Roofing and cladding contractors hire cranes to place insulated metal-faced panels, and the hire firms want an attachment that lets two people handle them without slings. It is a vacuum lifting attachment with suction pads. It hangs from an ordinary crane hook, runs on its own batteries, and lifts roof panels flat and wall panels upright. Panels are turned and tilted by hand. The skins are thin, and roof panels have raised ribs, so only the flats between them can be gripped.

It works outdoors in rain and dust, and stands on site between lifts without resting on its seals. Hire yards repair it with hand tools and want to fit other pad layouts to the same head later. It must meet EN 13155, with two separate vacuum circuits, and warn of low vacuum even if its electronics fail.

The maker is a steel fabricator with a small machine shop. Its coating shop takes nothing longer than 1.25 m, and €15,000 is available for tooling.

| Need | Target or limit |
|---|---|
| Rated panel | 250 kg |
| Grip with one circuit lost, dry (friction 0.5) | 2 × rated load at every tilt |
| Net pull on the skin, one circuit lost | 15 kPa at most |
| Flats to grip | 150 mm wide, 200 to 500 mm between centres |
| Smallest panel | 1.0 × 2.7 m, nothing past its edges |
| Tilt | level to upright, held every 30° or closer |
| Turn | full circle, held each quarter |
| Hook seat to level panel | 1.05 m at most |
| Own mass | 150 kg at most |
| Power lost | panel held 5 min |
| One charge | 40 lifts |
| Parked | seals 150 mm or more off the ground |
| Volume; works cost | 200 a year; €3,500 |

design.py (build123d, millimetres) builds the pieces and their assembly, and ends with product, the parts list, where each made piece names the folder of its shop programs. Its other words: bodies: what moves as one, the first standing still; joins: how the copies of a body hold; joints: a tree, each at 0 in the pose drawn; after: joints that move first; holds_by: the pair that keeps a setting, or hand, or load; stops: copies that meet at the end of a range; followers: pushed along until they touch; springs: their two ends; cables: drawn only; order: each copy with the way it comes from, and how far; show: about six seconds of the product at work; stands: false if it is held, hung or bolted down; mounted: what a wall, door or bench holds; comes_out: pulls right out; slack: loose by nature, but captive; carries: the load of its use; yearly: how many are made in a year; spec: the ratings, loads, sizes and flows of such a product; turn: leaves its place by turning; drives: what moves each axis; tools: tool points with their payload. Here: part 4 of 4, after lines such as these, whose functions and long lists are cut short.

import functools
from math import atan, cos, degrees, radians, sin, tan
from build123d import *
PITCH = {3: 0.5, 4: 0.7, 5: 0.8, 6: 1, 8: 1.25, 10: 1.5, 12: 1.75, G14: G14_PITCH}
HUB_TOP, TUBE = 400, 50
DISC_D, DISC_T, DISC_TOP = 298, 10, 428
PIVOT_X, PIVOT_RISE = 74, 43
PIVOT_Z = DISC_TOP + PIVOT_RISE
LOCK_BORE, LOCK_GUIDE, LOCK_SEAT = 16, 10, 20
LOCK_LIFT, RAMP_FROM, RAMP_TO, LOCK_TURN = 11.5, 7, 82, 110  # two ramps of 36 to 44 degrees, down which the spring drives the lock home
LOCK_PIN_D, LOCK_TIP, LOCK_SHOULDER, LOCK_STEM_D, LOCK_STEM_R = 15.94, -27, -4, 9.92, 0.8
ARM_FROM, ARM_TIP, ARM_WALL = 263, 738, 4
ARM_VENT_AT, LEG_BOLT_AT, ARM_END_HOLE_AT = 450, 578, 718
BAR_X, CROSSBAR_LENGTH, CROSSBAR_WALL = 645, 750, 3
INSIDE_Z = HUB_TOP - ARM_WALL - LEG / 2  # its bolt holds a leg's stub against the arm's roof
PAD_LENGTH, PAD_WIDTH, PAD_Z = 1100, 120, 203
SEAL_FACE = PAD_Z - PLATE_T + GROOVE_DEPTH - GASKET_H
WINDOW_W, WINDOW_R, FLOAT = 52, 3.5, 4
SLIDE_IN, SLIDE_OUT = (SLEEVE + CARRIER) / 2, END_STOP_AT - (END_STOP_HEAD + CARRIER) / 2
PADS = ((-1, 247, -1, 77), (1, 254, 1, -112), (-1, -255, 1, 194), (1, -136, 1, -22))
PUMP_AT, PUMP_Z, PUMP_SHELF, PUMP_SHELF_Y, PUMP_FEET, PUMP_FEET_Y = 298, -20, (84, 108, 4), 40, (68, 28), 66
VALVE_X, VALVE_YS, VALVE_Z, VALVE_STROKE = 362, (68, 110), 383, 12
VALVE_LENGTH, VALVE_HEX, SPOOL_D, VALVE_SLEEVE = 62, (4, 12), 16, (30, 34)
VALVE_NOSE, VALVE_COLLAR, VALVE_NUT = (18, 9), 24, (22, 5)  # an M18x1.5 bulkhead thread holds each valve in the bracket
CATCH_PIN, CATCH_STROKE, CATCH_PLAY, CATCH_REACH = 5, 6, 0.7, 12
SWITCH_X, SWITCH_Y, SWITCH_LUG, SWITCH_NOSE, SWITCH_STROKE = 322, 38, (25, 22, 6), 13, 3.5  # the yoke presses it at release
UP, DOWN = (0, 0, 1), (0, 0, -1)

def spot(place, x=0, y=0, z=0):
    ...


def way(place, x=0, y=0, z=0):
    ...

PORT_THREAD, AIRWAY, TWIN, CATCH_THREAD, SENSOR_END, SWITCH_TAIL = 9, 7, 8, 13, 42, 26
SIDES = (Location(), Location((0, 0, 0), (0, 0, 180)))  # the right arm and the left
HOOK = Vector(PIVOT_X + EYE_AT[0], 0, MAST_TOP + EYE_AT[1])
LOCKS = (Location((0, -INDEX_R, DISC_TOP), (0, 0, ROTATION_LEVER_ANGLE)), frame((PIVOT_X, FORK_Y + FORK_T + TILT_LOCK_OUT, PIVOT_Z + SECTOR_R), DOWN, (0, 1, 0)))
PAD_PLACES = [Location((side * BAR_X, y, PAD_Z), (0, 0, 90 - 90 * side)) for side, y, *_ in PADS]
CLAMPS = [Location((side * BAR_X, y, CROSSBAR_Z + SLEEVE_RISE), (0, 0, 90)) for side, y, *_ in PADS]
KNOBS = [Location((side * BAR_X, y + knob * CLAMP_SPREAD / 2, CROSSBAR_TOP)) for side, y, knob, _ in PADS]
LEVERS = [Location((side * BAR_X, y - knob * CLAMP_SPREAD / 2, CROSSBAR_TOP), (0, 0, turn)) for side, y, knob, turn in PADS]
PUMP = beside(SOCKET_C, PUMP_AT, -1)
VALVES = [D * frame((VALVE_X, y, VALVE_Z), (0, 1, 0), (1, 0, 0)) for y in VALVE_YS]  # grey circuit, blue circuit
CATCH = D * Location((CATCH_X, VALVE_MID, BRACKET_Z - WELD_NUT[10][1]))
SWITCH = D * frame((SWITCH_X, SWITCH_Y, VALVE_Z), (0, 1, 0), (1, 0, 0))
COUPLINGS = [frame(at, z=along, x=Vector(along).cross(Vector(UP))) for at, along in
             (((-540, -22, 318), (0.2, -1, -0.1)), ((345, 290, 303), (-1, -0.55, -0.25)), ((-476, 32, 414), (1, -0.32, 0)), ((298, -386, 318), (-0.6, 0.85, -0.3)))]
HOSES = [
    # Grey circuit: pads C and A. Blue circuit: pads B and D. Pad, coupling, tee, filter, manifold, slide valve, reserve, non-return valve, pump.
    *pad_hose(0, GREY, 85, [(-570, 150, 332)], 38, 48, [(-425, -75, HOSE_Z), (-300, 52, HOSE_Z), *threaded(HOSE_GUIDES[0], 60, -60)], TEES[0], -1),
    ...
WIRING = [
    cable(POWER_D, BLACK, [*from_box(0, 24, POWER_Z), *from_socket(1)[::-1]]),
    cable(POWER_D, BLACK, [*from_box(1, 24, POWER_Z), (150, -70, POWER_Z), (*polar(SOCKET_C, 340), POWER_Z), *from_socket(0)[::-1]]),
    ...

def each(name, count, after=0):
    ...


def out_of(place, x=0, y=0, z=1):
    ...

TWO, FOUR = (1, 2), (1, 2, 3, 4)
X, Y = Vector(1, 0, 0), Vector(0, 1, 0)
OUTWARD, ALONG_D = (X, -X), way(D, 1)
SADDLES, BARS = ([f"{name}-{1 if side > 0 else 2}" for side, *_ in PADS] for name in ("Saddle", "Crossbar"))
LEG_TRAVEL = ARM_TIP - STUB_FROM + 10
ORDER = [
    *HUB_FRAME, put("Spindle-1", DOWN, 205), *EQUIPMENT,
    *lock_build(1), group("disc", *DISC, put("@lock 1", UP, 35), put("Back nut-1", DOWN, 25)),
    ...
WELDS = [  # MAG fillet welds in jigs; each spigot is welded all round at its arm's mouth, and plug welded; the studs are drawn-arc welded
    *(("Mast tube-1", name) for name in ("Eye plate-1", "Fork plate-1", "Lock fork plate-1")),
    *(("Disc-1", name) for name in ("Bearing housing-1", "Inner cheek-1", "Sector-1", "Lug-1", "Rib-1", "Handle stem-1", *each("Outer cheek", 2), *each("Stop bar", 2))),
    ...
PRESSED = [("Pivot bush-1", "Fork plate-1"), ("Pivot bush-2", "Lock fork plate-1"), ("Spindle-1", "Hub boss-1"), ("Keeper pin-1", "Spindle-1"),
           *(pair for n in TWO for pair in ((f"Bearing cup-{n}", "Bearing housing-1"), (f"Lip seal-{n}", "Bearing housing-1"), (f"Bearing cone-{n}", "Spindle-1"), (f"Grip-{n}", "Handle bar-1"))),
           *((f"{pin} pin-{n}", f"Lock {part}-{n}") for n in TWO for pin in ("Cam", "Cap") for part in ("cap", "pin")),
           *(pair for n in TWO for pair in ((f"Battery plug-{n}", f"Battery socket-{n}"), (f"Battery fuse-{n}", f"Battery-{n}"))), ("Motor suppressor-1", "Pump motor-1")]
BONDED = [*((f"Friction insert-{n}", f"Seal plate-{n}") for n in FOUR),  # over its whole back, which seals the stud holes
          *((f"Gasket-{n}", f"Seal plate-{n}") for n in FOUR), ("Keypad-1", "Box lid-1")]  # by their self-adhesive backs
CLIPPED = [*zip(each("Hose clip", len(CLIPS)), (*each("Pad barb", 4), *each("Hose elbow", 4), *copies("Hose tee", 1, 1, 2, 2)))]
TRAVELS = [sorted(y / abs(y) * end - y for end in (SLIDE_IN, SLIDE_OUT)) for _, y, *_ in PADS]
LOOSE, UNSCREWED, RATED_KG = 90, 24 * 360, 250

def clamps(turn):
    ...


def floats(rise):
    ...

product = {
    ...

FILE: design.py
    "joins": [*([*pair, "weld"] for pair in WELDS), *([*pair, "press"] for pair in PRESSED), *([*pair, "glue"] for pair in BONDED), *([*pair, "clamp"] for pair in CLIPPED),
              *([f"Strap-{n}", f"{part}-{n}", "tie"] for n in TWO for part in ("Battery", "Battery holder")),
              *([f"Circlip-{n}", f"Valve sleeve-{n}", "snap"] for n in TWO), ["Safety pin-1", "Mast tube-1", "linked"]],
    "joints": [
        {"name": "swing", "type": "hinge", "on": "hook", "moves": "mast", "at": HOOK, "axis": Y, "slack": True, "holds_by": "load"},
        {"name": "tilt", "type": "hinge", "on": "mast", "moves": "disc", "at": (PIVOT_X, 0, PIVOT_Z), "axis": -Y, "range": [0, 90], "after": {"tilt lock.turn": LOCK_TURN},
         "holds_by": ["Lock pin-2", "Sector-1"]},
        {"name": "rotation", "type": "hinge", "on": "disc", "moves": "hub", "at": (0, 0, DISC_TOP), "axis": UP, "after": {"rotation lock.turn": LOCK_TURN}, "holds_by": ["Lock pin-1", "Index plate-1"]},
        *({"name": name, "type": "turn-slide", "on": on, "moves": name, "at": lock.position, "axis": out_of(lock), "range": {"slide": [0, LOCK_LIFT], "turn": [0, LOCK_TURN]}}
          for name, on, lock in zip(("rotation lock", "tilt lock"), ("disc", "mast"), LOCKS)),
        *(joint for n, place, knob, lever, travel, bar in zip(FOUR, CLAMPS, KNOBS, LEVERS, TRAVELS, BARS) for joint in (
            {"name": f"slide {n}", "type": "slide", "on": "hub", "moves": f"clamp {n}", "at": place.position, "axis": Y, "range": travel,
             "after": {f"knob {n}": LOOSE, f"lever {n}": LOOSE}, "holds_by": [f"Lever stud-{n}", bar]},
            {"name": f"float {n}", "type": "slide", "on": f"clamp {n}", "moves": f"pad {n}", "at": place.position, "axis": UP, "range": [0, FLOAT], "holds_by": "load"},
            # A quarter turn frees a pad
            *({"name": f"{part} {n}", "type": "screw", "on": f"clamp {n}", "moves": f"{part} {n}", "at": screw.position, "axis": UP, "pitch": PITCH[10], "range": [0, LOOSE]}
              for part, screw in (("knob", knob), ("lever", lever))))),
        *(joint for n, side, out in zip(TWO, SIDES, OUTWARD) for joint in (  # the parking legs come off for lifting
            {"name": f"leg {n}", "type": "slide", "on": "hub", "moves": f"leg {n}", "at": spot(side, ARM_TIP, 0, INSIDE_Z), "axis": out, "range": [0, LEG_TRAVEL],
             "after": {f"leg bolt {n}": UNSCREWED}, "holds_by": [f"Leg bolt-{n}", f"Leg washer-{n}"], "comes_out": True},
            {"name": f"leg bolt {n}", "type": "screw", "on": f"leg {n}", "moves": f"leg bolt {n}", "at": spot(side, LEG_BOLT_AT, 0, HUB_TOP), "axis": UP, "pitch": PITCH[12],
             "range": [0, UNSCREWED], "comes_out": True})),
        *({"name": f"coupling {n}", "type": "ball", "on": "hub", "moves": f"coupling {n}", "at": place.position, "axis": out_of(place), "slack": True}  # it hangs in its hoses
          for n, place in zip(FOUR, COUPLINGS)),
        {"name": "pump", "type": "hinge", "on": "hub", "moves": "pump rotor", "at": spot(PUMP, 0, PUMP_FEET_Y, PUMP_Z), "axis": way(PUMP, 0, 1)},
        {"name": "catch", "type": "slide", "on": "hub", "moves": "catch", "at": CATCH.position, "axis": DOWN, "range": [0, CATCH_STROKE], "holds_by": ["Catch pin-1", "Catch body-1"]},
        {"name": "valve", "type": "slide", "on": "hub", "moves": "valve", "at": VALVES[0].position, "axis": -ALONG_D, "range": [0, VALVE_STROKE], "after": {"catch": CATCH_STROKE},
         "holds_by": ["Catch pin-1", "Valve yoke-1"]},
        {"name": "valve switch", "type": "slide", "on": "hub", "moves": "valve switch", "at": SWITCH.position, "axis": -ALONG_D, "range": [0, SWITCH_STROKE + 0.5]}],
    "followers": [*({"joint": f"{name}.slide", "between": [f"Cam pin-{n}", f"Lock body-{n}"], "toward": -1} for n, name in zip(TWO, ("rotation lock", "tilt lock"))),
                  {"joint": "valve switch", "between": ["Switch plunger-1", "Valve yoke-1"], "toward": -1}],
    "stops": [*({"joint": "tilt", "at": at, "between": ["Fork plate-1", "Stop bar-1"]} for at in (0, 90)),
              *({"joint": "valve", "at": at, "between": ["Valve sleeve-1", "Valve body-1"]} for at in (0, VALVE_STROKE)),
              *({"joint": f"slide {n}", "at": y / abs(y) * end - y, "between": [f"Carrier-{n}", stop]}
                for n, (_, y, *_), saddle in zip(FOUR, PADS, SADDLES) for end, stop in ((SLIDE_IN, saddle), (SLIDE_OUT, f"End stop-{n}"))),
              *({"joint": f"float {n}", "at": at, "between": [f"Carrier-{n}", bar]} for n, bar in zip(FOUR, BARS) for at in (0, FLOAT))],
    "springs": [{"copy": f"Lock spring-{n}", "from": [name, spot(lock, z=LOCK_SHOULDER)], "to": [on, spot(lock, z=LOCK_SEAT)]}
                for n, name, on, lock in zip(TWO, ("rotation lock", "tilt lock"), ("disc", "mast"), LOCKS)],
    "cables": HOSES + WIRING,
    "order": ORDER,
    # Hands turn and slide, and tilt the empty lifter. With a panel the tilt lock is drawn only while the panel's edge stands on the ground, and the crane does the tilting.
    # The controller runs only the pump's motor, 31 W at the shaft at 3,000 rpm.
    "drives": [{"joint": "pump", "by": ["Pump motor-1", "Pump rotor-1"], "rated": 0.1, "peak": 0.22, "speed": 18000, "brake": False}],
    "tools": [{"on": f"Seal plate-{n}", "at": spot(pad, z=SEAL_FACE - PAD_Z), "payload_kg": RATED_KG / 4} for n, pad in zip(FOUR, PAD_PLACES)],
    "carries": [{"on": [f"Seal plate-{n}"], "newtons": RATED_KG * 9.81 / 2} for n in FOUR],  # with one circuit lost, either pair of pads takes the whole load
    "stands": False, "mounted": ["Shackle bow-1"],  # it works hung from a crane, but is parked standing on its legs
    "show": [  # for a lift the legs come off and the crane lowers the pads onto a panel
        {"move": clamps(LOOSE), "seconds": 0.3},
        {"move": {f"slide {n}": y / abs(y) * SLIDE_OUT - y for n, (_, y, *_) in zip(FOUR, PADS)}, "seconds": 0.7},
        {"move": {**clamps(0), **floats(FLOAT)}, "seconds": 0.3},
        {"move": {"pump": 720, **floats(0)}, "seconds": 0.3},
        {"move": {"tilt lock.turn": LOCK_TURN, "rotation lock.turn": LOCK_TURN}, "seconds": 0.5},
        {"move": {"tilt": 90, "swing": 15}, "seconds": 1.4},
        {"move": {"tilt lock.turn": 0}, "seconds": 0.3},
        {"move": {"rotation": 270}, "seconds": 1.8},
        {"move": {"rotation lock.turn": 0, "catch": CATCH_STROKE}, "seconds": 0.4},
        {"move": {"valve": VALVE_STROKE}, "seconds": 0.3}],
    "spec": {"grams": 120000,
             "size": [2 * BAR_X + PAD_LENGTH, None, None], "volts": 12, "watts": 50,
             "loads": [{"joint": "tilt", "newton_metres": 760}, {"joint": "rotation", "newton_metres": 250}, *({"in": name, "bar": 0.85} for name in each("Tank tube", 2))],
             "flows": [{"of": "air", "bar": 0.8, "in": spot(valve, z=VALVE_NOSE[1] - PORT_THREAD - 2), "out": spot(valve, z=PORT_THREAD + 2 - VALVE_LENGTH),
                        "open": {"valve": 0}, "shut": {"valve": VALVE_STROKE}, "bore": 3} for valve in VALVES]},
}
